**Kick-off: hot-swap 3.5-inch hard disk drive in a carrier**

Our storage-shelf customers run their shelves day and night and change failed drives without shutting down. They need a 3.5-inch hard disk drive, already fitted in a carrier with a handle. A technician must swap it from above with one hand and no tools.

**Drive**
- 8 TB, 7200 rpm, 12 Gb/s SAS. The 95 mm disks we can buy hold 1.2 TB each, recorded between radii of 21 and 46 mm.
- Bare drive within SFF-8301: 147 × 101.6 × 26.1 mm, with its 6-32 mounting holes. SFF-8680 plug, placed to SFF-8323.
- No more than 15 W from 12 V and 5 V.
- Shelf air of 5 to 60 °C. Shock of 70 g for 2 ms while running.
- Five years without service.

**Carrier and drawer** (positions are from the plug end and underside of the mated drive)
- Room above and between the drawer's channels, with the handle shut: 190 mm long, 110 mm wide.
- Channels in the drawer's side walls, with floors 107 mm apart, take round 4 mm guides. There are two a side, 50.6 and 136.95 mm from the plug end and 6.35 mm up.
- The drive drops in, then moves 6 mm into its socket. Mating takes up to 45 N; the hand may give 30 N.
- Each side wall has a fixed pin, 117 mm from the plug end and 14 mm up, and a fixed shoulder behind it. The carrier may bear on both.
- A release lever at the front hooks over a tab 14 mm wide, 185 mm from the plug end and 24 mm up.
- Drive and carrier together: 0.8 kg at most.

**Making it**

We need 200,000 a year. We are a metalworking and drive-assembly shop with a clean room. We cannot seal porous metal with resin, and our press tools cannot stretch metal beside a pierced slot.

**Design reasoning**

## What the brief fixes

Capacity, height and sealed life pull against each other. Three loads matter:

- **Shock on the disks.** Seven disks of 14.3 g and six spacers of 1 g weigh 106 g. At 70 g they push with 0.106 × 687 = 73 N.
- **Mating.** The socket takes 45 N and the hand gives 30 N, so the carrier needs leverage.
- **Gas loss.** Whatever fills the drive must stay for five years.

## Fitting 8 TB into 26.1 mm

| Choice | Option | Result |
|---|---|---|
| Disks | six | 7.2 TB, too little |
| | **seven** | 8.4 TB, 26.0 mm high |
| | eight at the same pitch | 28.6 mm high |
| Gas | filtered air | seven times as dense as helium, so about five times the drag |
| | **helium** | low drag, but must be sealed in |
| Closure | rubber gasket alone | loses about 1 cm³ of helium a day |
| | **gasket, then welded cover** | rework until the weld, sealed after it |
| Circuit board | full length | its top face at 2.0 mm meets the floor under the disks, which reaches down to 1.0 mm |
| | **short, under the actuator** | chips fit below a raised floor |
| Mating | straight push | 45 N, over the limit |
| | **cam handle** | a mean of about 9 N |

The rated power is 5 V × 0.8 A + 12 V × 0.73 A = 12.8 W, which leaves 2.2 W. If helium drag takes more than about 0.6 W, air would use up that margin.

The gasket figure takes 30 barrer for rubber, a path 455 mm long, 1.0 mm high and 0.9 mm wide, and one atmosphere of helium.

Disks are 0.8 mm thick at a pitch of 2.6 mm. Each 1.8 mm space holds a 0.9 mm arm and two suspensions with 0.15 mm plates. That leaves 0.3 mm between plate and disk.

## Keeping the disks off the arms

The floor is 2 mm thick, with a 1.5 mm sole, 90 mm across, under the disks. At 3.5 mm it is (3.5/2)³ = 5.4 times as stiff. The gain is smaller across the motor lead's channel, 8 mm wide, where the floor stays 2 mm thick. The spindle shaft is fixed: pressed into the base at the bottom and screwed to the inner cover at the top. A shaft held only at its foot would leave the floor to take all the tilt.

I estimate that the disks move 0.12 mm against the arms in the shock, still to be tested.

The hub is magnetic stainless steel, so it also carries the flux of the motor's ring magnet. A spring clamp presses the pack with an estimated 550 N. At a friction of 0.15, one face alone holds 82 N against the 73 N.

## Moving and parking the heads

A flat coil between two magnets swings the comb through 34.5°. The heads sit 52 mm from a pivot that is 59.2 mm from the spindle, so they reach in to a radius of 20.4 mm. They land at about 46.5 mm and park beyond the disks on an acetal ramp. Parking on the disks would take up recorded surface or need a landing zone inside it.

The yokes are 3.4 mm thick. Each pole sends about 0.58 T × 193 mm² = 112 µWb through a 64 mm² section, or 1.7 T. At 2.5 mm this would be 2.4 T, beyond what mild steel carries.

A steel ball in the fork parks beside a lobe on each magnet and holds the comb against its stop with an estimated 30 N mm. It needs no moving latch.

## Holding helium

The inner cover squeezes a 1.25 mm gasket to 1.0 mm, or 20%. It lies 0.15 mm under the rim, which leaves room for adhesive. The outer cover is aluminium so that it welds to the aluminium rim. It overlaps the rim by 0.55 mm, and a bead runs round its edge.

Screw holes in the base are blind. Only the shaft, the motor lead and the feed-through pass through the floor, and each is sealed.

## Seating the drive by hand

Two steel rails carry the guide studs and the handle's pivots. In the last 25° of closing, a slanted edge on each cam plate wedges against the drawer's pin and moves the drive about 6 mm. The mean force at the bar is 45 × 6 / (85 × 0.436) = 7.3 N. Curved washers, which keep the handle where it is left, add 150 / 85 = 1.8 N. On raising, a horn above each pivot bears on the shoulder and levers the plug out.

Each arm is cut into by a dent that leads it past the drawer's wall. With 30 N at the grip's front edge, 15 N × 28.6 mm over 4.2 mm³ gives 102 MPa there, against a yield of 355 MPa.

A collar on each rail stops the handle shut. An ear on each cam plate meets the rail's upper edge at 90°. Our tools cannot stretch metal beside the two slots that flank it, so the ear is cut free at its end and folded square inward. Pulled against the upright stop, the same hand load puts 15 × 100 / 8.3 = 181 N on it. Over 1.2 mm² of the rail's edge that is 151 MPa, against the rail's yield of 205 MPa.

The load acts 1.6 mm inside the middle of the arm's sheet, so it also twists the ear's foot. A foot 3 mm wide would yield: 181 N × 1.6 mm over 1.1 mm³ gives 263 MPa of shear, against 355 / √3 = 205 MPa. The ear is therefore 6 mm wide. Over 2.5 mm³ the twist gives 116 MPa, and the load itself adds 1.5 × 181 / 7.2 = 38 MPa, which makes 154 MPa.

## Materials and processes at 200,000 a year

| Piece | Material | Process | What it asks of the shape |
|---|---|---|---|
| Base | aluminium A380 | vacuum die-casting, coating, milling, drilling | draft, even walls, stock on seats |
| Arm comb | aluminium A380 | die-casting, reaming, sawing, tumbling | slots open to one side |
| Inner cover, protectors | stainless 304 | stamping | shallow forms |
| Outer cover | aluminium 3003-H14 | stamping | flat edge |
| Hub | stainless 430 | turning, drilling, grinding | disk faces and bore ground in one holding |
| Spacers | aluminium 6061-T6 | turning, grinding | parallel faces |
| Disk clamp | spring steel 301 | pressing, piercing | shallow bead |
| Yokes | steel DC01 | blanking, drilling, reaming | flat |
| Yoke posts, pivot rivets | steel C10C | cold-heading | no undercuts |
| Rails | stainless 304 | progressive die | one thickness |
| Handle | steel S355, zinc-coated | progressive die | one thickness, bend radii of 1 mm or more |
| Ramp | acetal | injection moulding | one pull and a side pin |
| Gasket; crash stops | EPDM; FKM | moulding; cutting from tube | simple sections |
| Board | FR4 | etching, reflow | parts on one side |
| Labels, seals, insulator; thermal pads | PET; silicone | steel-rule die | flat sheet |

A zinc base would weigh 2.4 times as much. With a base of roughly 0.25 kg, that takes the unit past 0.8 kg.

**Bought:** disks, head suspensions, fluid bearing, pivot cartridge, stator, magnets, coil, filters, feed-through, chips, plug, screws, washers and other small parts.

## Building from the floor up

1. Seal the feed-through, stator and motor lead into the base. Press in the spindle and seal its foot.
2. In the clean room, fit the lower yoke, disks, spacers and clamp, then balance the pack.
3. Fit the ramp and head stack, connect the flex cable, and fit the filter, stops and upper yoke.
4. Screw on the inner cover. Fill with helium, seal both holes, fit the board, write servo tracks and test.
5. Bond and weld the outer cover, test for leaks, then add protectors and labels.
6. Rivet the handle to the rails and screw the carrier on.

## Check against the brief

| Target | Verdict |
|---|---|
| 8 TB | 7 × 1.2 = 8.4 TB; heads reach 20.4 to 46.5 mm; formatted capacity to be tested |
| 7200 rpm | to be tested |
| 12 Gb/s SAS | not yet met: the board's circuit is not laid out; before release it must be laid out for this speed and proven at it |
| Swapping in a running shelf | not shown: the circuit must also limit the current surge on plugging in, and be tested live |
| SFF-8301 outline and holes | met: 146.8 × 101.6 × 26.0 mm with labels; side holes 28.5 and 130.1 mm, bottom holes 41.28 and 117.48 mm from the plug end |
| SFF-8680 plug | met in form and place: 42.73 mm wide, centred 20.68 mm off the drive's middle and 3.5 mm up |
| 15 W | rated at 12.8 W; to be tested |
| 5 to 60 °C | to be tested |
| 70 g for 2 ms | estimated 0.12 mm of movement in a 0.3 mm gap; to be tested |
| Five years without service | to be tested |
| Carrier room 190 × 110 mm | met: 185.4 mm to the tab, 108.2 mm over the rivet heads |
| Guides and front tab | 4 mm studs, 106.6 mm over their tips, but their roots flare to 4.9 mm: fit in the channels to be tested; tab met, 14 mm wide, 185.4 mm from the plug end and 23.9 mm up |
| 6 mm travel, under 30 N | a mean of about 9 N before friction at the pin; the peak must still be worked out along the cam's edge, and tested. With the handle shut, that edge lies 117.1 mm from the plug end at the pin's height. This suits a pin whose rear face is at 117 mm; if its centre is there, the edge must move back by the pin's radius. We must ask the buyer which is meant, and the pin's diameter. Pulling out: open, as the brief doesn't place the shoulder; we must ask the buyer where it lies |
| No tools, one hand | no tools: met, no screw is undone; one hand: to be tested with the drawer's release lever |
| 0.8 kg | met by estimate: about 0.7 kg |
| 200,000 a year | processes suit it; not costed |

The main weakness is the helium seal. The casting's pores are not filled with resin, and the feed-through is held by epoxy, which lets helium through more readily than solder. Vacuum casting and the leak test reduce the risk but don't remove it. Before release, the loss over five years must be worked out from measured leak rates; if it is too great, the feed-through must be soldered in.

design.py (build123d, millimetres) builds the pieces and their assembly, and ends with product, the parts list, where each made piece names the folder of its shop programs. Its other words: bodies: what moves as one, the first standing still; joins: how the copies of a body hold; joints: a tree, each at 0 in the pose drawn; holds_by: the pair that keeps a setting, or hand, or load; stops: copies that meet at the end of a range; cables: drawn only; order: each copy with the way it comes from, and how far; show: about six seconds of the product at work; bends: pressed aside as the other moves; part_of: the larger machine; in_place: wound, tied or threaded where it sits; yearly: how many are made in a year; spec: the ratings, loads, sizes and flows of such a product; turn: leaves its place by turning; tools: tool points with their payload; tolerances: datums, sizes and fits that matter, by piece. Part 1 of 2:

FILE: design.py
"""Helium-sealed 3.5-inch hard drive in a cam-handle carrier. The plug is at +y."""
from math import acos, asin, atan2, cos, degrees, radians, sin, tan

from build123d import *


# ---- Drive outline and mounting holes: SFF-8301
WIDTH, LENGTH, HEIGHT = 101.6, 146.8, 26.1
SIDE, END = WIDTH / 2, LENGTH / 2
MOUNT_Z = 6.35
MOUNT_Y = (END - 28.5 - 101.6, END - 28.5)
FOOT_X, FOOT_Y = 95.25 / 2, (END - 41.28 - 76.2, END - 41.28)
UNC6 = dict(d=3.5, pitch=0.794, drill=2.7, thread=4.9, depth=6.2)  # 6-32 UNC
M2 = dict(d=2, pitch=0.4, drill=1.6, thread=4.1, depth=4.8)
HEAD_D, WIDE_HEAD_D, HEAD_H, CLEAR_D = 4, 5.5, 0.6, 2.2  # thin-head M2 screws

# ---- Base
DRAFT, STOCK, WALL = 1.5, 0.4, 2.4
PARTING_Z, LUG_Z, LEDGE_Z, RIM_Z = 11.5, 20.5, 23.45, 25.4
TOP = [(-34.8, -END), (41.3, -END), (SIDE, -63.9), (SIDE, 59.5), (43.3, 71.3), (-43.3, 71.3), (-SIDE, 59.5), (-SIDE, -57.4)]
RIM_W, RIM_R, RIM_BREAK = 1.45, 3.3, 0.35  # the rim's top and chamfer are milled bare for the weld
RIM_INSET = (RIM_Z - PARTING_Z) * tan(radians(DRAFT))
SPINDLE, PIVOT = (0, -21.5), (16, 35.5)
WELL_R, WELL_Z, DECK_Z, FLOOR_T = 48, 4.5, 9.4, 2
BELLY_Z, SKIRT_Z, CORE_Z = WELL_Z - FLOOR_T, 3.8, 16.6
SOLE_R, SOLE_T, SOLE_DRAFT, CHANNEL_W = 45, 1.5, 20, 8  # a sole stiffens the floor, so that a shock doesn't swing the disks into the arms
BAY = [(-WELL_R, 6), (WELL_R, 6), (WELL_R, 51.5), (31.5, 68), (-31.5, 68), (-WELL_R, 51.5)]
ARM_PIT = [(-43.5, 7), (26.5, 7), (26.5, 45.5), (12, 45.5), (-43.5, 27.5)]
CHAMBER, CHAMBER_Z, FILTER_ANGLE, WINDOW_ANGLE = [(33, -56.5, 0), (47.9, -56.5, 0), (47.9, -38, 0)], 13, -36, 5.5
FILTER_R, FILTER_SIZE = WELL_R + 6.2, (9.3, 1.5)  # the filter's edges stand in slots
BOSS_W, BOSS_X, REAR_SCREW = 6.6, 42.5, (-2, 65.3)
COVER_SCREWS = [*[(s * x, y) for x, y in ((23.5, -67.4), (44.5, 2), (41.5, 62.5)) for s in (1, -1)], (44.5, -60), (-40, -59.5), REAR_SCREW]
BOARD_SCREWS = [(-37, 40), (-37, 59), (-11.5, 42.6), (-5.2, 64.5), (37, 60.5), (37, 38)]  # beside the contacts and at both ends of the plug
DATUM_SPOTS, SPOT_DEPTH = [(-44.4, -69.6, 4.8), (47.9, 68.8, 4.8), (48.4, -69, 2.4)], 0.2
DATUM_PADS, PAD_L, PAD_Z, PAD_X, PAD_R = (-66.8, 63.6), 3.4, 14.6, 50.4, 3.175
PORT, PORT_SIZE, PORT_R, PORT_SEAT, PORT_Z = (-18, 61), (17, 5), 1.7, (23, 10), 9.8  # feed-through opening
HEADER, HEADER_GRIP, PORT_PLAY = (14, 3, 3), 0.04, 0.2  # the feed-through's pin header, and its play in the opening
LEAD_AT, LEAD_D = (0, SPINDLE[1] + 7.5), 3

# ---- Spindle
DISKS, DISK_D, DISK_BORE, DISK_T, SPACER_T, STACK_Z = 7, 95, 25, 0.8, 1.8, 6.3
PITCH = DISK_T + SPACER_T
DISK_MID = [STACK_Z + DISK_T / 2 + i * PITCH for i in range(DISKS)]
STACK_TOP = DISK_MID[-1] + DISK_T / 2
SHAFT_D, SHAFT_BREAK, SPACER_BREAK, TIGHT, CLOSE, PLAY = 5, 0.3, 0.1, 0.006, 0.02, 0.04
SHAFT_TIGHT = 0.014  # the steel shaft stays tight in the aluminium base when the drive is hot
MOTOR_BOSS_D, STATOR_Z, MOTOR_BOSS_Z, WINDING_R = 9, 6, 10.6, 7.6
RING_OD, RING_ID, ROTOR_Z, ROTOR_TOP = 22.4, 20, 5, 11.4
FLANGE_D, HUB_TOP, HUB_BREAK = 30, STACK_TOP + 0.1, 0.2
SLEEVE_D, SLEEVE_Z, SLEEVE_TOP, HUB_NECK_D, SHAFT_COLLAR, SEAL_T = 10, 12, HUB_TOP + 0.4, 8.6, (8, 0.6), 0.8
CLAMP_T, CLAMP_BORE, CLAMP_PCD, CLAMP_SCREWS, CLAMP_PRELOAD = 0.6, SLEEVE_D + 0.1, 15, 6, 0.15
BEAD_AT, BEAD_R, BEAD_ANGLE = (DISK_BORE + FLANGE_D) / 4, 3, 14  # the clamp's bead bears over the middle of the spacers
BALANCE_D, BALANCE_DEPTH = 2, 3  # holes between the clamp screws take the plugs that balance each pack

# ---- Actuator; its arms lie along +x of the comb
PARK, SWING = 200, 34.5
ARM_T, ARM_L, ARM_TIP_R, COMB_R, COMB_BORE, SLOT_ROOT, SWAGE_D = 0.9, 38, 2.6, 8, 11, 7.5, 2.5
SLOT_W = PITCH - ARM_T
COMB_Z, COMB_TOP = DISK_MID[0] - SLOT_W / 2 - ARM_T, DISK_MID[-1] + SLOT_W / 2 + ARM_T
COMB_FLAT, COMB_KEEL = 7.5, 5
WINDOW = [(9.3, 4.7), (33.2, 1.55)]  # corners of the window that balances the arms against the coil
HEAD_R, TAB_R, BEAM_R, PLATE_T, BEAM_T, SLIDER_T, LIFT = 52, 58.6, 41, 0.15, 0.1, 0.23, 1
FLYING = 0.3  # degrees by which a load beam leans toward its disk in flight; the ramp lifts it to LIFT the other way
COIL_T, COIL_W, COIL_IN, COIL_OUT, COIL_ANGLE = 3, 4, 11, 26.8, 32
PRONG_W, PRONG_L, EYE_R = 4, 27.9, 2.6
# The latch: a steel ball in the fork parks beside a lobe on each magnet, which draws the comb against its stop with 30 N mm.
# Leaving takes 2.6 mJ, against 2 mJ from a twist of 20,000 rad/s2 for 2 ms; the coil frees it with 40 of its 64 N mm.
BALL_D, BALL_HOLE, LOBE_D, LOBE_LEAD = 3, 2.98, 6, 3.3
MAGNET_IN, MAGNET_OUT, MAGNET_ANGLE = 13.5, 24.5, 53
YOKE_Z, YOKE_T, MAGNET_T, GAP = 9.8, 3.4, 1.5, 0.5
YOKE_GAP = 2 * (MAGNET_T + GAP) + COIL_T
YOKE_TOP, COIL_Z = YOKE_Z + 2 * YOKE_T + YOKE_GAP, YOKE_Z + YOKE_T + YOKE_GAP / 2
POST_R, POST_D, POST_BORE, STOP_D, STOP_BORE = 24, 5.4, 2.4, 7.6, 5.2
YOKE_HOLE, SPIGOT_D, SPIGOT_H = 4, 3.92, 1.2  # spigots on the base and on the posts locate yokes and crash stops
STANDOFF_R, STANDOFF_AF, STUD_L = 29.8, 4, 6.5  # a standoff holds the lower yoke down and is the upper one's third support
YOKE_ANGLE = PARK - 180 + SWING / 2
POST_ANGLE = SWING / 2 + COIL_ANGLE + degrees(asin((PRONG_W + STOP_D / 2) / POST_R))
PIVOT_SEAT, PIVOT_CAP, RACE_D, RACE_END, RACE_FLANGE = 5, 1.5, 7.4, 0.3, (12.6, 0.8)
PIVOT_TOP, RACE_SEAT_D, RACE_SEAT_Z = LEDGE_Z - PIVOT_CAP - 0.2, 13, LEDGE_Z - RACE_END - RACE_FLANGE[1]
RAMP_R, RAMP_BACK, RAMP_T, RAMP_SCREW_R, RAMP_Z, HEEL_R, HEEL_H = 57.3, 59, 1.5, 63.4, 15, 61.5, 1.5
BUSH_D, BUSH_H, RAMP_FOOT_R = 3.4, 2.5, 3  # the ramp's screw bears on a brass bush
RAMP_SPAN, RAMP_KNEE = (-2, 5.7), 4.1  # the sliders stay 0.26 clear until they are over the disks, and land at a radius of 46.5

# ---- Covers and labels
INNER_T, OUTER_T, FOIL_T, FILM_T = 0.8, 0.3, 0.2, 0.1
COVER_TOP = RIM_Z + OUTER_T
GASKET_W, GASKET_T, COVER_INSET, SEAT_D = 0.9, 1.25, RIM_W + 0.15, 4.6
BOND_T = 0.15  # the inner cover lies this far under the weld rim, for the outer cover's adhesive
INNER_Z = RIM_Z - BOND_T - INNER_T
SEAT_H = INNER_Z - LEDGE_Z
FILL, FILL_D, FILL_H, DISH_D, DISH_H = (-19, 49.5), 24, 0.5, 22, 0.15
VENT, VENT_D = (34, -62), 10  # the air leaves here while helium enters through the fill valve
EDGE_INSET, TAB_DROP, TAB_CORNER, TAB_GAP = 0.4, 4.2, 2, 0.6
OUTER_INSET, SEAM_D, SEAM_INSET = 0.9, 0.9, 0.65  # the flat cover ends on the rim, and the weld bead runs round its edge
FOIL_X, FRONT_FOIL_Y, REAR_FOIL_Y, FOIL_ARCH_R = 50.1, -50.2, 46, 15.5
FOIL_HOLES, FOIL_HOLE_D = [(-17.8, -55), (17.8, -55)], 3.6
MAIN_LABEL = [(-49, -49.3, 2), (49, -49.3, 2), (49, 43.3, 2), (-4, 43.3, 4), (-10.5, 50, 10), (-27.5, 50, 10), (-34, 43.3, 4), (-49, 43.3, 2)]
PART_LABEL, PART_LABEL_AT = (50, 25), (21.5, 47.8)
END_LABEL, END_LABEL_X, END_LABEL_Z = (30.5, 4.4), (-14.7, 22.4), 17.2

# ---- Board and plug (SFF-8680 plug, placed to SFF-8323)
BOARD_Z, BOARD_T = 0.8, 1.2
BOARD_TOP = BOARD_Z + BOARD_T
PLUG_X, PLUG_Z, PLUG_W, TONGUE_W, PLUG_Y = 20.68, 3.5, 42.73, 33.39, 67
BOARD = [(-41.8, 30, 2), (30, 30, 1), (30, 20, 2), (41.8, 20, 2), (41.8, 56, 1), (49.4, 56, 1), (49.4, 64.5, 1), (46.4, 64.5, 1),
         (46.4, 71.5, 1), (43, 71.5, 1), (43, PLUG_Y, 1), (-2, PLUG_Y, 1), (-2, 71.5, 1), (-41.8, 71.5, 2)]
MOTOR_PADS, LAND_PITCH = (0, 33), 1.7
PORT_LANDS = [(1.5 * (4.5 - i // 2), 1 - 2 * (i % 2)) for i in range(20)]
GUIDE_SPAN, GUIDE_H = 41.13, 2.4  # SFF-8680 blind-mate channels
PLUG_PEGS, PEG_D, KEY_X = [(PLUG_X + s * 19.5, PLUG_Y - 1.8) for s in (-1, 1)], 1.2, -5.08
CHIP_AT, CHIP_W, CHIP_TOP = (-1, 55), 11, BOARD_TOP + 1.3
DRIVER_AT, DRIVER_W, DRIVER_TOP = (35, 48), 8, BOARD_TOP + 0.9
HOT_CHIPS, PAD_W, PAD_T, PAD_SQUEEZE = [(CHIP_AT, CHIP_TOP), (DRIVER_AT, DRIVER_TOP)], 7, 1.5, 0.3
INSULATOR, INSULATOR_T = [(-40, 30, 1), (-5, 30, 1), (-5, 36, 1), (5, 36, 1), (5, 30, 1), (28, 30, 1), (28, 47, 2), (11, 47, 2), (-30, 33.5, 2), (-40, 33.5, 1)], 0.25

# ---- Carrier
RAIL_T, RAIL_W, SECOND_SEAT = 1.2, 12.4, 13.7
RAIL_HOLES = [y - shift for y in MOUNT_Y for shift in (0, SECOND_SEAT)]
RAIL_SEAT, RAIL_SCREW_L = (6, 3.9, 100), 4.76  # countersink, hole and cone for a 6-32 UNC x 3/16 flat head
STUD_Y, STUD_BORE, STUD_H, STUD_ROOT = (MOUNT_Y[0] - SECOND_SEAT / 2, 22.8), 2.8, 1.3, 0.45  # guide studs, drawn from the rail; they run in the drawer's channels
HINGE_Y, HINGE_GAP, RAISED = -11, 0.5, 47.5
WASHER, WASHER_FREE = (6, 3.2, 0.4), 0.7  # a curved washer at each pivot presses with 100 N: together they brake the handle with 150 N mm
COLLAR_AT, COLLAR_BORE, COLLAR_H = (7.4, -2.3), 3.2, 1.4  # stop of the shut handle: forward of the pivot, above the pivot
RIVET_HEAD, SHOULDER_D, SHANK_D = (4.6, 0.4), 3, 2.2
PIVOT_HOLE, RIVET_SEAT = SHOULDER_D + 0.15, (3.5, SHANK_D + 0.1, 90)  # the rivet's tail lies flush behind the rail
HANDLE_T = BEND_R = 1.2
ARM_X = SIDE + RAIL_T + HINGE_GAP
REACH, BAR_LOW, BAR_HIGH = 84.6, 6.5, 15.1
ARM_END = REACH - HANDLE_T - BEND_R
NOTCH_TOP = COLLAR_AT[1] + (COLLAR_BORE + RAIL_T) / 2
# Cam plate and arm: forward of the pivot, above the pivot, corner radius. Against the drawer, the lobe's slanted edge wedges
# the drive 6 into its socket and the horn over the pivot levers it out; the notch lands on the rail's collar.
CAM = [(ARM_END, BAR_LOW, 0), (ARM_END, BAR_HIGH, 0), (70, BAR_HIGH, 1), (70, 18.8, 1), (19.2, 18.8, 2), (17.4, 12.2, 2), (3, 12.2, 1.8),
       (2.6, 9, 0.6), (-2.4, 9, 1.2), (-2.9, 3.5, 3), (-4, 0, 4), (-2.4, -4.6, 3), (3.3, -4.6, 1.1), (3.3, NOTCH_TOP, 3.3), (9.6, NOTCH_TOP, 3.3),
       (12, -4.6, 1.5), (28.4, -4.6, 5), (33.4, 9.5, 2), (64.8, 9.5, 2), (67.6, BAR_LOW, 2)]
TIGHT_R = 1  # inside the hem and the dent's bends; a tighter hem would crack
# The ear is cut free between two slots and folded square inward, so that no metal is stretched beside them.
# Its side meets the rail's edge when the handle is upright.
EAR_W, EAR_BLANK, EAR_REACH, SLOT_L, SLOT_D = 6, 3, 2.7, 3.3, 1.3
EAR_AT = (RAIL_W / 2, 6.5)  # that side, forward of the pivot, and the ear's foot, above the pivot
# A wedge-shaped dent leads each arm in past the drawer's wall: its middle, its top, its width there and at the arm's edge, its slope
DENT_U, DENT_TOP, DENT_W, DENT_ANGLE = 73.2, 10.5, (3.6, 8), 12  # its two sides are lanced
HEM_HALF, HEM_LEG = 47.5, 1.2  # the open hem under the bar ends short of the arms
BAR_HALF, CATCH_W, CATCH_DROP, GRIP_REACH = 50.5, 14, 4, 99.8  # the drawer's release lever snaps over the catch
CATCH_LINE = GRIP_REACH - BEND_R
# Half of the grip flange: across, forward of the pivot, corner radius
GRIP = [(BAR_HALF, REACH + BEND_R, 0), (BAR_HALF, 88, 2), (42.5, GRIP_REACH, 2), (26.5, GRIP_REACH, 0.5), (26, GRIP_REACH - 2, 0.5), (19, GRIP_REACH - 2, 0.5),
        (18.5, GRIP_REACH, 0.5), (CATCH_W / 2 + 1.4, GRIP_REACH, 0.5), (CATCH_W / 2 + 1.4, CATCH_LINE - 1.4, 0.65),
        (CATCH_W / 2, CATCH_LINE - 1.4, 0.65), (CATCH_W / 2, CATCH_LINE, 0)]

ON = (Align.CENTER, Align.CENTER, Align.MIN)
UNDER = (Align.CENTER, Align.CENTER, Align.MAX)
ABOVE, BELOW, FRONT, RIGHT, LEFT = (0, 0, 1), (0, 0, -1), (0, -1, 0), (1, 0, 0), (-1, 0, 0)


def polar(r, angle, centre=(0, 0)):
    return centre[0] + r * cos(radians(angle)), centre[1] + r * sin(radians(angle))


def inset(corners, by, radius=0):
    """A convex counter-clockwise polygon, moved inward."""
    moved = []
    for before, here, after in zip(corners[-1:] + corners[:-1], corners, corners[1:] + corners[:1]):
        a, b = ((Vector(q[:2]) - Vector(p[:2])).normalized().rotate(Axis.Z, 90) for p, q in ((before, here), (here, after)))
        point = Vector(here[:2]) + (a + b) * by / (1 + a.dot(b))
        moved.append((point.X, point.Y, radius))
    return moved


def outline(corners):
    """A face from corners (x, y, radius)."""
    with BuildSketch() as face:
        Polygon(*[c[:2] for c in corners], align=None)
        for x, y, r in corners:
            if r:
                fillet(face.vertices().sort_by_distance((x, y, 0))[0], r)
    return face.sketch


def turned(profile):
    """A round piece from its half section (radius, z)."""
    with BuildPart() as piece:
        with BuildSketch(Plane.XZ):
            Polygon(*profile, align=None)
        revolve(axis=Axis.Z)
    return piece.part


def ring(outer, inner, height, edge=0.0):
    with BuildPart() as piece:
        Cylinder(outer / 2, height, align=ON)
        Hole(inner / 2)
        if edge:
            chamfer(piece.edges().filter_by(GeomType.CIRCLE), edge)
    return piece.part


def plate(corners, thickness):
    with BuildPart() as piece:
        extrude(outline(corners), thickness, dir=(0, 0, 1))
    return piece.part


def rectangle(width, height, radius):
    return [(sx * width / 2, sy * height / 2, radius) for sx, sy in ((-1, -1), (1, -1), (1, 1), (-1, 1))]


def round_face(at, radius):
    with BuildSketch() as face:
        with Locations(at):
            Circle(radius)
    return face.sketch


def pad_face(at, width, height, radius):
    return outline([(at[0] + x, at[1] + y, r) for x, y, r in rectangle(width, height, radius)])


def drafted(face, start, end, draft=DRAFT, corner=0):
    """A cast wall or core from one level to another, which narrows on its way."""
    with BuildPart() as piece:
        with BuildSketch(Plane.XY.offset(start)):
            add(face)
        extrude(amount=end - start, taper=draft)
        if corner:
            fillet(piece.edges().group_by(Axis.Z)[-1 if end > start else 0], corner)
    return piece.part


def tapped(size):
    """A blind tapped hole, from z = 0 downward."""
    r, core = size["d"] / 2, size["drill"] / 2
    return turned([(0, 0), (0, -size["depth"] - core * tan(radians(20))), (core, -size["depth"]), (core, -size["thread"]), (r, -size["thread"]), (r, 0)])


def emboss(places, d, h, t):
    """Sinks round embosses into the sheet being built; each place lies on the sheet's upper face."""
    with Locations(*places):
        with Locations((0, 0, -t)):
            Cone(d / 2, d / 2 + h, h, align=UNDER)
        Cone(d / 2, d / 2 + h, h, align=UNDER, mode=Mode.SUBTRACT)


def lip(a, b, t, drop, corner):
    """A flange bent down at a radius of t from the edge a-b of a sheet that lies on z = 0, to its left."""
    a, b = Vector(a[:2]), Vector(b[:2])
    width, out = (b - a).length, (b - a).normalized().rotate(Axis.Z, -90)
    with BuildPart() as piece:
        with BuildSketch(Plane(a + (0, 0, -t), out, a - b)):
            Circle(2 * t)
            Circle(t, mode=Mode.SUBTRACT)
            Rectangle(2 * t, 2 * t, align=Align.MIN, mode=Mode.INTERSECT)
        extrude(amount=-width)
        with BuildSketch(Plane(a + out * t, b - a, out)):
            add(outline([(0, t - drop, corner), (width, t - drop, corner), (width, -t, 0), (0, -t, 0)]))
        extrude(amount=t)
    return piece.part


def flanges(corners, edges, gap=TAB_GAP):
    """The ends of the flanges on these edges of a polygon."""
    ends = [(Vector(corners[i][:2]), Vector(corners[(i + 1) % len(corners)][:2])) for i in edges]
    return [(tuple(a + (b - a).normalized() * gap)[:2], tuple(b - (b - a).normalized() * gap)[:2]) for a, b in ends]


AT_COMB = Pos(*PIVOT) * Rot(Z=PARK)
YOKE_SCREWS = [polar(POST_R, YOKE_ANGLE + s * POST_ANGLE, PIVOT) for s in (-1, 1)]
STANDOFF = polar(STANDOFF_R, YOKE_ANGLE, PIVOT)
RAMP_SCREW = polar(RAMP_SCREW_R, PARK, PIVOT)
RECESS = inset(TOP, RIM_W, RIM_R)
COVER = inset(TOP, COVER_INSET, RIM_R)
COVER_SEATS = [*COVER_SCREWS, SPINDLE, PIVOT]
INSIDE_THREADS = [*[(*p, LEDGE_Z) for p in COVER_SCREWS], (*PIVOT, PIVOT_TOP), *[(*p, YOKE_Z + SPIGOT_H) for p in YOKE_SCREWS], (*RAMP_SCREW, RAMP_Z)]
AT_FILTER = Pos(*polar(FILTER_R, FILTER_ANGLE, SPINDLE)) * Rot(Z=FILTER_ANGLE)

# ---------------------------------------------------------------- enclosure
def base_casting():
    """The base as it leaves the die, with stock on the faces that are machined."""
    with BuildSketch() as corner_cores:
        RectangleRounded(WIDTH - 2 * WALL, LENGTH - 2 * WALL, 2)
        with Locations(SPINDLE):
            Circle(WELL_R + WALL, mode=Mode.SUBTRACT)
        add(outline(inset(BAY, -WALL - 0.6)), mode=Mode.SUBTRACT)
        with Locations((0, MOUNT_Y[0] - BOSS_W / 2 - 0.4)):
            Rectangle(WIDTH, LENGTH / 2, align=(Align.CENTER, Align.MIN), mode=Mode.SUBTRACT)
        offset(amount=-1.5)
        offset(amount=1.5)
    front = MOUNT_Y[0] - BOSS_W / 2
    skirt = [(SIDE, front, 0), (SIDE, 57.5, 0), (SIDE - WALL, 57.5, 0), (SIDE - WALL, 4, 0), (39, 4, 0), (41.5, FOOT_Y[0] - 3, 0), (SIDE - WALL, FOOT_Y[0] - 3, 0), (SIDE - WALL, front, 0)]
    with BuildPart() as side:
        add(drafted(outline(skirt), PARTING_Z, SKIRT_Z))
        for y in MOUNT_Y:
            add(drafted(pad_face(((BOSS_X + SIDE + 0.6) / 2, y), SIDE + 0.6 - BOSS_X, BOSS_W, 1), PARTING_Z, -STOCK))
        for y in FOOT_Y:
            add(drafted(pad_face((SIDE - BOSS_W / 2, y), BOSS_W, BOSS_W, 1), PARTING_Z, -STOCK))
    with BuildSketch() as chamber:
        add(outline(CHAMBER))
        add(round_face(SPINDLE, WELL_R + 2), mode=Mode.SUBTRACT)
        offset(amount=-1.3)
        offset(amount=1.3)
        mirror(about=Plane.YZ)
    with BuildSketch() as windows:  # gas passes through the shroud to the filter, and back
        for angle in (FILTER_ANGLE - WINDOW_ANGLE, FILTER_ANGLE + WINDOW_ANGLE):
            with Locations(polar(WELL_R + 0.4, angle, SPINDLE)):
                RectangleRounded(7, 3, 1.2, rotation=angle)
    with BuildSketch() as sole:  # the shaft's seal and the motor lead lie in its channel
        with Locations(SPINDLE):
            Circle(SOLE_R)
            SlotCenterPoint((0, SOLE_R / 2), (0, SOLE_R), CHANNEL_W, mode=Mode.SUBTRACT)
        fillet(sole.vertices().group_by(Axis.Y)[-1], 3)
    bay = inset(BAY, 0, 3)
    boss = [(REAR_SCREW[0] + s * 2.8, y, r) for s, y, r in ((1, BAY[3][1], 1.8), (1, REAR_SCREW[1] - 2.8, 2.5), (-1, REAR_SCREW[1] - 2.8, 2.5), (-1, BAY[3][1], 1.8))]
    with BuildPart() as cast:
        add(drafted(pad_face((0, 0), WIDTH, LENGTH, 3), PARTING_Z, LUG_Z))
        add(drafted(outline([(*p, 0) for p in TOP]), PARTING_Z, RIM_Z + STOCK))
        add([drafted(round_face(SPINDLE, WELL_R + WALL), PARTING_Z, BELLY_Z, corner=3.5), side.part, mirror(side.part, Plane.YZ, mode=Mode.PRIVATE)])
        add(drafted(outline(inset(BAY, -WALL, 4)), PARTING_Z, DECK_Z - FLOOR_T))
        add(drafted(outline(inset(ARM_PIT, -WALL, 5)), PARTING_Z, BELLY_Z))
        add(drafted(sole.sketch, BELLY_Z, BELLY_Z - SOLE_T, SOLE_DRAFT))
        for at, z in HOT_CHIPS:  # bosses take the chips' heat
            add(drafted(pad_face(at, PAD_W + 3.6, PAD_W + 3.6, 2), DECK_Z - FLOOR_T, z + 0.7, 5))
            add(drafted(pad_face(at, PAD_W + 1.2, PAD_W + 1.2, 1), z + 0.7, z + PAD_T - PAD_SQUEEZE, 5), mode=Mode.SUBTRACT)
        for places, z in ((BOARD_SCREWS, BOARD_TOP - STOCK), ([*YOKE_SCREWS, STANDOFF], 3.5)):
            with Locations(*[(*p, z) for p in places]):
                Cone(2.4, 2.7, DECK_Z - z, align=ON)
        for core in corner_cores.faces():
            add(drafted(core, PARTING_Z, CORE_Z, 4, 0.8), mode=Mode.SUBTRACT)
        for core in [*chamber.faces(), *windows.faces(), AT_FILTER * pad_face((0, 0), FILTER_SIZE[0] + 0.9, FILTER_SIZE[1] + 0.9, 1.1)]:
            add(drafted(core, LEDGE_Z + STOCK, CHAMBER_Z, 2), mode=Mode.SUBTRACT)
        add(drafted(outline(inset(TOP, RIM_W + 0.3, RIM_R)), RIM_Z + STOCK, LEDGE_Z + STOCK, 5), mode=Mode.SUBTRACT)
        add(drafted(round_face(SPINDLE, WELL_R - 0.15), RIM_Z, WELL_Z, 2), mode=Mode.SUBTRACT)
        add(drafted(outline(bay[:4] + boss + bay[4:]), LEDGE_Z + STOCK, DECK_Z, 2, 0.8), mode=Mode.SUBTRACT)
        add(drafted(outline(inset(ARM_PIT, 0, 3)), DECK_Z, WELL_Z, 4, 0.8), mode=Mode.SUBTRACT)
        with Locations((*SPINDLE, WELL_Z)):  # motor boss on its shoulder
            Cone(5.8, 5.6, STATOR_Z + STOCK - WELL_Z, align=ON)
            Cone(5.1, 4.8, MOTOR_BOSS_Z + STOCK - WELL_Z, align=ON)
        with Locations((*SPINDLE, MOTOR_BOSS_Z + STOCK)):
            Cone(1.6, 2.1, 7, align=UNDER, mode=Mode.SUBTRACT)
        with Locations((*PIVOT, WELL_Z)):  # pivot post on its shoulder
            Cone(4.2, 4.1, PIVOT_SEAT + STOCK - WELL_Z, align=ON)
            Cone(3.3, 2.7, PIVOT_TOP + STOCK - WELL_Z, align=ON)
        with Locations(*[(*p, DECK_Z) for p in YOKE_SCREWS]):
            Cone(4.1, 4, YOKE_Z + STOCK - DECK_Z, align=ON)
            Cone(2.5, 2.3, YOKE_Z + SPIGOT_H + STOCK - DECK_Z, align=ON)
        with Locations((*STANDOFF, DECK_Z)):
            Cone(2.7, 2.6, YOKE_Z + STOCK - DECK_Z, align=ON)
        add(drafted(pad_face(PORT, *PORT_SEAT, 2), DECK_Z, PORT_Z + STOCK, 5))
        add(drafted(pad_face((RAMP_SCREW[0] - 1.7, RAMP_SCREW[1]), 8.6, 5.2, 2), WELL_Z, RAMP_Z + STOCK))
    return cast.part


def make_base():
    with BuildPart() as base:
        add(base_casting())
        Box(WIDTH, LENGTH + 2, RIM_Z, align=ON, mode=Mode.INTERSECT)
        chamfer(base.faces().sort_by(Axis.Z)[-1].outer_wire().edges(), RIM_BREAK)
        with BuildSketch(Plane.XY.offset(LEDGE_Z)):
            add(outline(RECESS))
        extrude(amount=3, mode=Mode.SUBTRACT)
        with Locations((*SPINDLE, WELL_Z)):
            add(ring(2 * WELL_R, 2 * WELL_R - 10, HEIGHT), mode=Mode.SUBTRACT)
        with Locations((*SPINDLE, STATOR_Z)):
            add(ring(16, MOTOR_BOSS_D - PLAY, 6), mode=Mode.SUBTRACT)
        with Locations((*PIVOT, PIVOT_SEAT)):
            add(ring(12, SHAFT_D - PLAY, HEIGHT), mode=Mode.SUBTRACT)
        with Locations(*[(*p, YOKE_Z) for p in YOKE_SCREWS]):
            add(ring(9, SPIGOT_D, 2), mode=Mode.SUBTRACT)
        seats = [(SPINDLE, MOTOR_BOSS_Z, 6), (PIVOT, PIVOT_TOP, 3), (RAMP_SCREW, RAMP_Z, 3.175), (STANDOFF, YOKE_Z, 3), *[(p, YOKE_Z + SPIGOT_H, 3) for p in YOKE_SCREWS]]
        for at, z, r in seats + [((x, y), LUG_Z - SPOT_DEPTH, d / 2) for x, y, d in DATUM_SPOTS]:
            with Locations((*at, z)):
                Cylinder(r, HEIGHT, align=ON, mode=Mode.SUBTRACT)
        with Locations(AT_COMB * Pos(HEEL_R, 0, RAMP_Z - HEEL_H - 0.3)):
            Box(3, 8, 3, align=(Align.MAX, Align.CENTER, Align.MIN), mode=Mode.SUBTRACT)
        with Locations((*PORT, PORT_Z)):
            Box(*PORT_SEAT, 1, align=ON, mode=Mode.SUBTRACT)
        with BuildSketch(Plane.XY.offset(PORT_Z)):
            with Locations(PORT):
                RectangleRounded(*PORT_SIZE, PORT_R)
        extrude(amount=-4, mode=Mode.SUBTRACT)
        with BuildSketch(Plane.XY.offset(PAD_Z)):  # datum pads on the side
            with Locations(*[(PAD_X + PAD_R, y) for y in DATUM_PADS]):
                SlotCenterToCenter(PAD_L, 2 * PAD_R, rotation=90)
        extrude(amount=HEIGHT, mode=Mode.SUBTRACT)
        with Locations(*[(*p, BOARD_TOP) for p in BOARD_SCREWS]):
            Cylinder(3, 1, align=UNDER, mode=Mode.SUBTRACT)
        for at, d in ((SPINDLE, SHAFT_D), (LEAD_AT, LEAD_D)):
            with Locations(at):
                Cylinder(d / 2, MOTOR_BOSS_Z, align=ON, mode=Mode.SUBTRACT)
        with Locations(*INSIDE_THREADS, (*STANDOFF, YOKE_Z), *[Location((*p, BOARD_TOP), (180, 0, 0)) for p in BOARD_SCREWS]):
            add(tapped(M2), mode=Mode.SUBTRACT)
        with Locations(*[Location((s * SIDE, y, MOUNT_Z), (0, s * 90, 0)) for s in (1, -1) for y in MOUNT_Y],
                       *[Location((s * FOOT_X, y, 0), (180, 0, 0)) for s in (1, -1) for y in FOOT_Y]):
            add(tapped(UNC6), mode=Mode.SUBTRACT)
    return base.part


def make_gasket():
    with BuildPart() as gasket:
        with BuildSketch():
            add(outline(COVER))
            add(outline(inset(TOP, COVER_INSET + GASKET_W, RIM_R - GASKET_W)), mode=Mode.SUBTRACT)
        extrude(amount=-GASKET_T)
        fillet(gasket.edges().group_by(Axis.Z)[0], 0.4)
    return gasket.part


def make_inner_cover():
    with BuildPart() as cover:
        add(plate(COVER, INNER_T))
        emboss([(*p, INNER_T) for p in COVER_SEATS], SEAT_D, SEAT_H, INNER_T)
        emboss([(*FILL, INNER_T)], FILL_D, FILL_H, INNER_T)
        emboss([(*VENT, INNER_T)], VENT_D, FILL_H, INNER_T)
        with Locations(*COVER_SEATS, FILL, VENT):
            Hole(CLEAR_D / 2)
    return cover.part


def clipped(corners, x):
    """The top's outline with its long sides moved in to x."""
    out = []
    for i, (px, py, *_) in enumerate(corners):
        if abs(px) > x:
            qx, qy = min((corners[i - 1], corners[(i + 1) % len(corners)]), key=lambda q: abs(q[0]))[:2]
            share = (abs(px) - x) / (abs(px) - abs(qx))
            px, py = px + (qx - px) * share, py + (qy - py) * share
        out.append((px, py, 0))
    return out


OUTER = inset(TOP, OUTER_INSET, 1)
FOIL = clipped(inset(TOP, EDGE_INSET), FOIL_X)
FRONT_FOIL = [*FOIL[:3], (FOIL_X, FRONT_FOIL_Y, 3.5), (-FOIL_X, FRONT_FOIL_Y, 3.5), FOIL[7]]
FRONT_TABS = flanges(FOIL, (7, 0, 1))
ARCH = [(FILL[0] + s * FOIL_ARCH_R, y, r) for s, y, r in ((-1, REAR_FOIL_Y, 3), (-1, FILL[1] + FOIL_ARCH_R, 15.4), (1, FILL[1] + FOIL_ARCH_R, 15.4), (1, REAR_FOIL_Y, 3))]
REAR_FOIL = [*FOIL[3:7], (-FOIL_X, REAR_FOIL_Y, 4), *ARCH, (FOIL_X, REAR_FOIL_Y, 4)]
REAR_TABS = flanges(FOIL, (3, 4, 5))


def make_outer_cover():
    with BuildPart() as cover:
        add(plate(OUTER, OUTER_T))
        emboss([(*FILL, OUTER_T)], DISH_D, DISH_H, OUTER_T)
    return cover.part


def make_weld_bead():
    """The laser seam between the outer cover's edge and the rim's chamfer; z = 0 is the rim."""
    with BuildPart() as rim:
        add(drafted(outline(inset(TOP, 0)), PARTING_Z - RIM_Z, 0))
        chamfer(rim.edges().group_by(Axis.Z)[-1], RIM_BREAK)
    path = Pos(Z=OUTER_T - SEAM_D / 2) * outline(inset(TOP, SEAM_INSET, 1.25)).wire()
    with BuildPart() as bead:
        with BuildSketch(Plane(path @ 0, z_dir=path % 0)):
            Circle(SEAM_D / 2)
        sweep(path=path)
        add([rim.part, plate(OUTER, OUTER_T)], mode=Mode.SUBTRACT)
    return bead.part


def make_front_protector():
    with BuildPart() as foil:
        add(plate(FRONT_FOIL, FOIL_T))
        add([lip(a, b, FOIL_T, TAB_DROP, TAB_CORNER) for a, b in FRONT_TABS])
        with Locations(*FOIL_HOLES):
            Hole(FOIL_HOLE_D / 2)
    return foil.part


def make_rear_protector():
    with BuildPart() as foil:
        add(plate(REAR_FOIL, FOIL_T))
        add([lip(a, b, FOIL_T, TAB_DROP, TAB_CORNER) for a, b in REAR_TABS])
    return foil.part


PART_LABEL_EDGE, END_LABEL_EDGE, FILL_SEAL = rectangle(*PART_LABEL, 1), rectangle(*END_LABEL, 2.1), rectangle(9, 9, 4.4)


def make_main_label():
    return plate(MAIN_LABEL, FOIL_T)


def make_part_label():
    return plate(PART_LABEL_EDGE, FILM_T)


def make_end_label():
    return plate(END_LABEL_EDGE, FILM_T)


def make_fill_seal():
    return plate(FILL_SEAL, FILM_T)


def make_fill_filter():
    return plate(rectangle(14, 10, 3), 3)


def make_particle_filter():
    return plate(rectangle(*FILTER_SIZE, 0.7), INNER_Z - CHAMBER_Z)


# ---------------------------------------------------------------- spindle
HUB_R = (DISK_BORE - CLOSE) / 2
CLAMP_HOLES, BALANCE_HOLES = ([polar(CLAMP_PCD / 2, 360 / CLAMP_SCREWS * (i + half)) for i in range(CLAMP_SCREWS)] for half in (0, 0.5))


def make_spindle_shaft():
    """The fixed part of the fluid bearing; its grooved cones, oil and seals lie inside the sleeve."""
    with BuildPart() as shaft:
        with Locations((0, 0, BELLY_Z + SEAL_T)):
            Cylinder((SHAFT_D + SHAFT_TIGHT) / 2, LEDGE_Z - BELLY_Z - SEAL_T, align=ON)
        chamfer(shaft.edges().group_by(Axis.Z)[0], SHAFT_BREAK)
        with Locations((0, 0, MOTOR_BOSS_Z)):  # the collar sets the height of the disks
            Cylinder(SHAFT_COLLAR[0] / 2, SHAFT_COLLAR[1], align=ON)
        with Locations((0, 0, LEDGE_Z)):
            add(tapped(M2), mode=Mode.SUBTRACT)
    return shaft.part


def make_spindle_sleeve():
    with BuildPart() as sleeve:
        add(ring(SLEEVE_D + TIGHT, SHAFT_D + 0.1, SLEEVE_TOP - SLEEVE_Z))
        chamfer(sleeve.faces().sort_by(Axis.Z)[0].outer_wire().edges(), SHAFT_BREAK)
    return sleeve.part


def make_shaft_seal():
    return turned([(0, 0), ((SHAFT_D - PLAY) / 2, 0), ((SHAFT_D - PLAY) / 2, SEAL_T), (0, SEAL_T)])


HUB_OUTSIDE = [(HUB_R - HUB_BREAK, HUB_TOP), (HUB_R, HUB_TOP - HUB_BREAK), (HUB_R, STACK_Z), (FLANGE_D / 2, STACK_Z), (FLANGE_D / 2, ROTOR_Z)]
HUB_BORE = [(SLEEVE_D / 2 + HUB_BREAK, HUB_TOP), (SLEEVE_D / 2, HUB_TOP - HUB_BREAK), (SLEEVE_D / 2, SLEEVE_Z), (HUB_NECK_D / 2, SLEEVE_Z)]
HUB_LOWER = [(RING_OD / 2 + 0.3, ROTOR_Z), (RING_OD / 2, ROTOR_Z + 0.3), (RING_OD / 2, ROTOR_TOP), (HUB_NECK_D / 2, ROTOR_TOP)]


def make_hub():
    with BuildPart() as hub:
        add(turned(HUB_OUTSIDE + HUB_LOWER + HUB_BORE[::-1]))
        with Locations(*[(*p, HUB_TOP) for p in CLAMP_HOLES]):
            add(tapped(M2), mode=Mode.SUBTRACT)
        with Locations(*[(*p, HUB_TOP) for p in BALANCE_HOLES]):
            Hole(BALANCE_D / 2, BALANCE_DEPTH)
    return hub.part


def make_stator():
    with BuildPart() as stator:
        add(ring(11.5, MOTOR_BOSS_D, 4))
        with Locations((0, 0, 2)):
            with PolarLocations(WINDING_R, 9, start_angle=90):
                Box(4, 2, 4)
                Box(2.6, 4, 5.2)
            with PolarLocations(9.2, 9, start_angle=90):
                Box(0.6, 4.6, 4)
    return stator.part


def make_ring_magnet():
    return ring(RING_OD - PLAY, RING_ID, 5)


def make_motor_lead():
    run = MOTOR_PADS[1] - LEAD_AT[1]
    with BuildPart() as lead:
        Cylinder((LEAD_D - PLAY) / 2, FLOOR_T, align=ON)
        with Locations((0, run / 2 - 0.5)):
            Box(7, run + 4, 0.2, align=UNDER)
        with Locations((0, run)):
            Box(7, 3, BELLY_Z - BOARD_TOP, align=UNDER)
    return lead.part


def make_disk():
    return ring(DISK_D, DISK_BORE, DISK_T)


def make_disk_spacer():
    return ring(FLANGE_D, DISK_BORE + PLAY, SPACER_T, SPACER_BREAK)


def clamp_form(inner, outer):
    """The clamp's sheet between two radii; z = 0 lies on the hub."""
    slope, t = tan(radians(BEAD_ANGLE)), CLAMP_T
    depth = HUB_TOP - STACK_TOP + CLAMP_PRELOAD + BEAD_R / cos(radians(BEAD_ANGLE)) - BEAD_R
    knee, rim, rise = BEAD_AT - depth / slope, (outer - BEAD_AT) * slope - depth, t / cos(radians(BEAD_ANGLE))
    under = [(inner, 0, 0), (knee, 0, BEAD_R - t), (BEAD_AT, -depth, BEAD_R), (outer, rim, 0)]
    over = [(inner, t, 0), (knee + t * tan(radians(BEAD_ANGLE / 2)), t, BEAD_R), (BEAD_AT, rise - depth, BEAD_R - t), (outer, rim + rise, 0)]
    with BuildPart() as sheet:
        with BuildSketch(Plane.XZ):
            add(outline(under + over[::-1]))
        revolve(axis=Axis.Z)
    return sheet.part


def make_disk_clamp():
    """Drawn free; screwed home on the hub, its bead presses the stack with about 550 N."""
    with BuildPart() as clamp:
        add(clamp_form(CLAMP_BORE / 2, FLANGE_D / 2))
        with Locations(*CLAMP_HOLES, *BALANCE_HOLES):
            Hole(CLEAR_D / 2)
    return clamp.part


# ---------------------------------------------------------------- actuator
def prong(along, out, side=1):
    """A point measured along and out from the coil's slanted edge."""
    x, y = polar(out, 90 - COIL_ANGLE, polar(along, 180 - COIL_ANGLE))
    return x, side * y


def coil_edge(x, side, radius):
    return -x, side * x * tan(radians(COIL_ANGLE)), radius


EYES = [prong(PRONG_L, EYE_R, side) for side in (1, -1)]
BALL = EYES[1]
LOBE_R, LOBE_ANGLE = Vector(BALL).length, degrees(atan2(-BALL[1], -BALL[0])) - SWING / 2 - LOBE_LEAD
YOKE_HALF = [(31.8, 24, 20), (31.3, 52, 20), (29.5, 79, 4), (12, 79, 2), (12.9, 26, 10)]  # radius, angle, corner radius
YOKE = [(*polar(r, a), c) for r, a, c in [(r, -a, c) for r, a, c in YOKE_HALF[::-1]] + [(33.2, 0, 10)] + YOKE_HALF]

YOKE_HOLES = [polar(POST_R, s * POST_ANGLE) for s in (-1, 1)]


def comb_casting():
    """The comb before its arms are slit, on the keel that holds it."""
    with BuildSketch() as block:
        flank = degrees(acos((COMB_R - ARM_TIP_R) / ARM_L))
        with BuildLine():
            hub = CenterArc((0, 0), COMB_R, flank, 360 - 2 * flank)
            tip = CenterArc((ARM_L, 0), ARM_TIP_R, -flank, 2 * flank)
            Line(hub @ 1, tip @ 0)
            Line(tip @ 1, hub @ 0)
        make_face()
    window = outline([(x, -y, 1.5) for x, y in WINDOW] + [(x, y, 1.5) for x, y in reversed(WINDOW)])
    half = [(*prong(3, PRONG_W), 0), (*prong(PRONG_L, PRONG_W), 0), (*prong(PRONG_L, 0), 0), coil_edge(COIL_IN, 1, 2)]
    with BuildPart() as cast:
        with BuildSketch(Plane.XY.offset(COIL_Z)):
            add(outline(half + [(x, -y, r) for x, y, r in reversed(half)]))
            with Locations(*EYES):
                Circle(EYE_R)
        extrude(amount=COIL_T / 2, both=True)
        for z in (COMB_Z - COMB_KEEL, COMB_TOP):
            add(drafted(block.sketch, COIL_Z, z))
            for core in (round_face((0, 0), COMB_BORE / 2 - 0.25), window):
                add(drafted(core, z, COIL_Z, 2), mode=Mode.SUBTRACT)
    return cast.part


def make_arm_comb():
    with BuildPart() as comb:
        add(comb_casting())
        with Locations((0, 0, COMB_Z)):
            Cylinder(2 * ARM_L, COMB_KEEL, align=UNDER, mode=Mode.SUBTRACT)
        with Locations((0, -COMB_FLAT, COMB_Z)):  # seat of the preamplifier
            Box(10, 2, HEIGHT, align=(Align.CENTER, Align.MAX, Align.MIN), mode=Mode.SUBTRACT)
        with Locations(*[(SLOT_ROOT, 0, z) for z in DISK_MID]):
            Box(ARM_L, 2 * COMB_R, SLOT_W, align=(Align.MIN, Align.CENTER, Align.CENTER), mode=Mode.SUBTRACT)
        for at, d in (((0, 0), COMB_BORE), ((ARM_L, 0), SWAGE_D), (BALL, BALL_HOLE)):
            with Locations(at):
                Cylinder(d / 2, HEIGHT, align=ON, mode=Mode.SUBTRACT)
        with Locations((0, 0, RACE_SEAT_Z)):  # the cartridge's flange sets the height of the heads
            Cylinder(RACE_SEAT_D / 2, HEIGHT, align=ON, mode=Mode.SUBTRACT)
    return comb.part


def make_pivot_inner():
    """A hollow shaft that slips over the post; the screw through the cover clamps it on the post's shoulder."""
    top, r = LEDGE_Z - PIVOT_SEAT, SHAFT_D / 2
    return turned([(r + SHAFT_BREAK, 0), (RACE_D / 2, 0), (RACE_D / 2, top), (CLEAR_D / 2, top), (CLEAR_D / 2, top - PIVOT_CAP), (r, top - PIVOT_CAP), (r, SHAFT_BREAK)])


def make_pivot_outer():
    """z = 0 is the underside of its flange."""
    with BuildPart() as race:
        Cylinder(RACE_FLANGE[0] / 2, RACE_FLANGE[1], align=ON)
        Cylinder((COMB_BORE - CLOSE) / 2, RACE_SEAT_Z - PIVOT_SEAT - RACE_END, align=UNDER)
        chamfer(race.edges().group_by(Axis.Z)[0], SHAFT_BREAK)
        Hole(RACE_D / 2 + 0.05)
    return race.part


def make_suspension():
    """Drawn as it flies, so its tab lies in the ramp by as much as that lifts it; z = 0 is the arm's face."""
    head, tab = HEAD_R - BEAM_R, TAB_R - BEAM_R
    half = [(0, 2, 0), (head + 1.3, 0.5, 0), (head + 1.8, 0.3, 0), (tab, 0.3, 0)]
    with BuildPart() as suspension:
        with Locations((0.6, 0)):
            Box(5.6, 4.4, PLATE_T, align=ON)
        Cylinder(SWAGE_D / 2, 0.4, align=UNDER)
        Hole(0.9)
        with Locations(Location((BEAM_R - ARM_L, 0, PLATE_T), (0, -FLYING, 0))):
            add(plate([(x, -y, r) for x, y, r in half] + half[::-1], -BEAM_T))
            with Locations((head, 0)):
                Box(0.85, 0.7, SLIDER_T, align=ON)
    return suspension.part


def make_voice_coil():
    edge = [coil_edge(COIL_IN, -1, 2), coil_edge(COIL_IN, 1, 2), *[(*polar(COIL_OUT, 180 + k * COIL_ANGLE / 3), r) for k, r in ((-3, 4), (-1, 20), (1, 20), (3, 4))]]
    with BuildPart() as coil:
        with BuildSketch():
            add(outline(edge))
            add(outline(inset(edge, COIL_W, 0.8)), mode=Mode.SUBTRACT)
        extrude(amount=COIL_T / 2, both=True)
    return coil.part


def make_preamplifier():
    with BuildPart() as chip:
        Box(5, 1, 10, align=(Align.CENTER, Align.MAX, Align.CENTER))
    return chip.part


def make_yoke():
    with BuildPart() as yoke:
        add(plate(YOKE, YOKE_T))
        with Locations(*YOKE_HOLES):
            Hole(YOKE_HOLE / 2)
        with Locations((STANDOFF_R, 0)):
            Hole(CLEAR_D / 2)
    return yoke.part


def make_magnet():
    middle = (MAGNET_IN + MAGNET_OUT) / 2
    with BuildPart() as magnet:
        with BuildSketch(Plane.XZ.rotated((0, 0, -MAGNET_ANGLE))):
            with Locations((middle, 0)):
                Rectangle(MAGNET_OUT - MAGNET_IN, MAGNET_T, align=(Align.CENTER, Align.MIN))
        revolve(axis=Axis.Z, revolution_arc=2 * MAGNET_ANGLE)
        with BuildSketch():  # the latch's lobe
            with Locations(polar((middle + LOBE_R) / 2, LOBE_ANGLE)):
                SlotCenterToCenter(LOBE_R - middle, LOBE_D, rotation=LOBE_ANGLE)
        extrude(amount=MAGNET_T)
    return magnet.part


POST = [(SPIGOT_D / 2, -SPIGOT_H), (SPIGOT_D / 2, 0), (POST_D / 2, 0), (POST_D / 2, YOKE_GAP), (SPIGOT_D / 2, YOKE_GAP), (SPIGOT_D / 2, YOKE_GAP + SPIGOT_H)]


def make_yoke_post():
    return turned([(POST_BORE / 2, -SPIGOT_H), *POST, (POST_BORE / 2, YOKE_GAP + SPIGOT_H)])


def make_yoke_standoff():
    with BuildPart() as standoff:
        with BuildSketch():
            RegularPolygon(STANDOFF_AF / 2, 6, major_radius=False, rotation=30)
        extrude(amount=YOKE_GAP)
        Cylinder(M2["d"] / 2, STUD_L, align=UNDER)
    return standoff.part


def make_crash_stop():
    return ring(STOP_D, STOP_BORE, YOKE_GAP - 1)


def make_ramp():
    """Built about the pivot, with the parked arms along +x."""
    back, tip = RAMP_SPAN
    shelf = SLOT_W / 2 - PLATE_T + (RAMP_R - BEAM_R) * tan(radians(LIFT))
    half = [(back, shelf - 0.2), (back + 1, shelf), (RAMP_KNEE, shelf), (tip, DISK_T / 2)]
    with BuildPart() as ramp:
        with Locations((RAMP_BACK, (back + tip) / 2, (DISK_MID[0] + DISK_MID[-1]) / 2)):
            Box(RAMP_T, tip - back, STACK_TOP - STACK_Z + 1.6, align=(Align.MIN, Align.CENTER, Align.CENTER))
        with BuildSketch(Plane.YZ.offset(RAMP_BACK)):
            with Locations(*[(0, z) for z in DISK_MID]):
                Polygon(*[(y, -z) for y, z in half], *reversed(half), align=None)
        extrude(amount=RAMP_R - RAMP_BACK)
        with BuildSketch(Plane.XY.offset(RAMP_Z)):
            foot = [(RAMP_BACK + RAMP_T, RAMP_FOOT_R + 0.1, 0), (RAMP_SCREW_R + RAMP_FOOT_R, RAMP_FOOT_R, RAMP_FOOT_R - 0.1)]
            add(outline([(x, -y, r) for x, y, r in foot] + foot[::-1]))
        extrude(amount=BUSH_H)
        with Locations((RAMP_SCREW_R, 0, RAMP_Z)):
            Hole(BUSH_D / 2)
        with Locations((HEEL_R, 0, RAMP_Z)):  # the heel keeps it from turning on its screw
            Box(HEEL_R - RAMP_BACK - RAMP_T, -2 * back, HEEL_H, align=(Align.MAX, Align.CENTER, Align.MAX))
    return ramp.part


def make_ramp_bush():
    return ring(BUSH_D + PLAY, CLEAR_D, BUSH_H)


# ---------------------------------------------------------------- electronics
def make_feed_through():
    with BuildPart() as port:
        add(plate(rectangle(PORT_SEAT[0] - 1, PORT_SEAT[1] - 1, 2), 1.2))
        with Locations((0, 0, BOARD_TOP - PORT_Z)):
            add(plate(rectangle(PORT_SIZE[0] - PORT_PLAY, PORT_SIZE[1] - PORT_PLAY, PORT_R), PORT_Z - BOARD_TOP))
        Box(HEADER[0], HEADER[1] + HEADER_GRIP, 4, align=ON)
    return port.part


def make_flex_connector():
    with BuildPart() as block:
        add(plate(rectangle(20, 8, 1), 8))
        Box(*HEADER, align=ON, mode=Mode.SUBTRACT)
    return block.part


def make_board():
    with BuildPart() as board:
        add(plate(BOARD, BOARD_T))
        with Locations(*BOARD_SCREWS):
            Hole(CLEAR_D / 2)
        with Locations(*PLUG_PEGS):
            Hole(PEG_D / 2)
    return board.part


THERMAL_PAD = rectangle(PAD_W, PAD_W, 1)


def make_controller():
    return plate(rectangle(CHIP_W, CHIP_W, 0), CHIP_TOP - BOARD_TOP)


def make_motor_driver():
    return plate(rectangle(DRIVER_W, DRIVER_W, 0), DRIVER_TOP - BOARD_TOP)


def make_thermal_pad():
    return plate(THERMAL_PAD, PAD_T)


def make_insulator():
    return plate(INSULATOR, INSULATOR_T)


def make_sas_plug():
    """SFF-8680 plug; the origin lies on the tongue's centre line, over the board's edge."""
    out, low = END - PLUG_Y, BOARD_TOP - PLUG_Z
    with BuildPart() as plug:
        with Locations((0, -1.5, low)):
            Box(PLUG_W, 3, 3.5, align=ON)
        with Locations((0, 0.75, 0)):
            Box(PLUG_W, 1.5, 4)
        with Locations((0, out / 2)):
            Box(TONGUE_W, out - 0.8, 1.23)
            with GridLocations(PLUG_W - 1.5, 0, 2, 1):  # guide horns
                Box(1.5, out, 4)
        with Locations(*[(x - PLUG_X, y - PLUG_Y, low) for x, y in PLUG_PEGS]):
            Cylinder(PEG_D / 2 - 0.1, BOARD_T + 0.3, align=UNDER)
        with Locations((KEY_X, out / 2, -0.6)):  # key that carries the second port
            Box(5, out - 0.8, 1.2, align=UNDER)
        chamfer(plug.edges().filter_by(Axis.X).group_by(Axis.Y)[-2], 0.3)
        with BuildSketch(Plane.YZ):  # the channels take the socket's guide ribs, through a flared mouth
            half = [(1.5, GUIDE_H / 2), (out - 1, GUIDE_H / 2), (out, GUIDE_H / 2 + 0.5)]
            Polygon(*[(y, -z) for y, z in half], *reversed(half), align=None)
        channels = extrude(amount=GUIDE_SPAN / 2, both=True, mode=Mode.PRIVATE)
        add(channels - Box(PLUG_W - 4, 4 * out, 4, mode=Mode.PRIVATE), mode=Mode.SUBTRACT)
        with BuildSketch(Plane.XY):
            half = [(GUIDE_SPAN / 2, out - 1), (GUIDE_SPAN / 2 + 0.5, out), (GUIDE_SPAN / 2, out)]
            Polygon(*half, align=None)
            mirror(about=Plane.YZ)
        extrude(amount=GUIDE_H / 2, both=True, mode=Mode.SUBTRACT)
    return plug.part


def make_screw(length, head=HEAD_D):
    with BuildPart() as screw:
        Cylinder(head / 2, HEAD_H, align=ON)
        Cylinder(M2["d"] / 2, length, align=UNDER)
        with BuildSketch(Plane.XY.offset(HEAD_H)):
            RegularPolygon(0.85, 6)
        extrude(amount=-0.45, mode=Mode.SUBTRACT)
    return screw.part


# ---------------------------------------------------------------- carrier
SHOULDER_L = HINGE_GAP + HANDLE_T
RIVET_TOP = SHOULDER_L + RIVET_HEAD[1]
RIVET_BODY = [(SHANK_D / 2, 0), (SHOULDER_D / 2, 0), (SHOULDER_D / 2, SHOULDER_L), (RIVET_HEAD[0] / 2, SHOULDER_L), (RIVET_HEAD[0] / 2, RIVET_TOP - 0.2),
              (RIVET_HEAD[0] / 2 - 0.2, RIVET_TOP), (0, RIVET_TOP)]


def rail_edge(hand):
    """hand is 1 for the right rail and -1 for the left."""
    half = RAIL_W / 2
    front, rear, r = min(RAIL_HOLES) - half, max(RAIL_HOLES) + half, half - 0.05
    corners = [(front, -half, r), (rear, -half, r), (rear, half, r), (front, half, r)]
    return [(x, hand * y, c) for x, y, c in corners[::hand]]


def rail_collars(hand):
    """The two guide studs and the handle's stop: place, bore, height."""
    return [*[((y, 0), STUD_BORE, STUD_H) for y in STUD_Y], ((HINGE_Y - COLLAR_AT[0], hand * COLLAR_AT[1]), COLLAR_BORE, COLLAR_H)]


def seat_depth(seat, d):
    """How deep a countersink is where it has narrowed to d."""
    return (seat[0] - d) / 2 / tan(radians(seat[2] / 2))
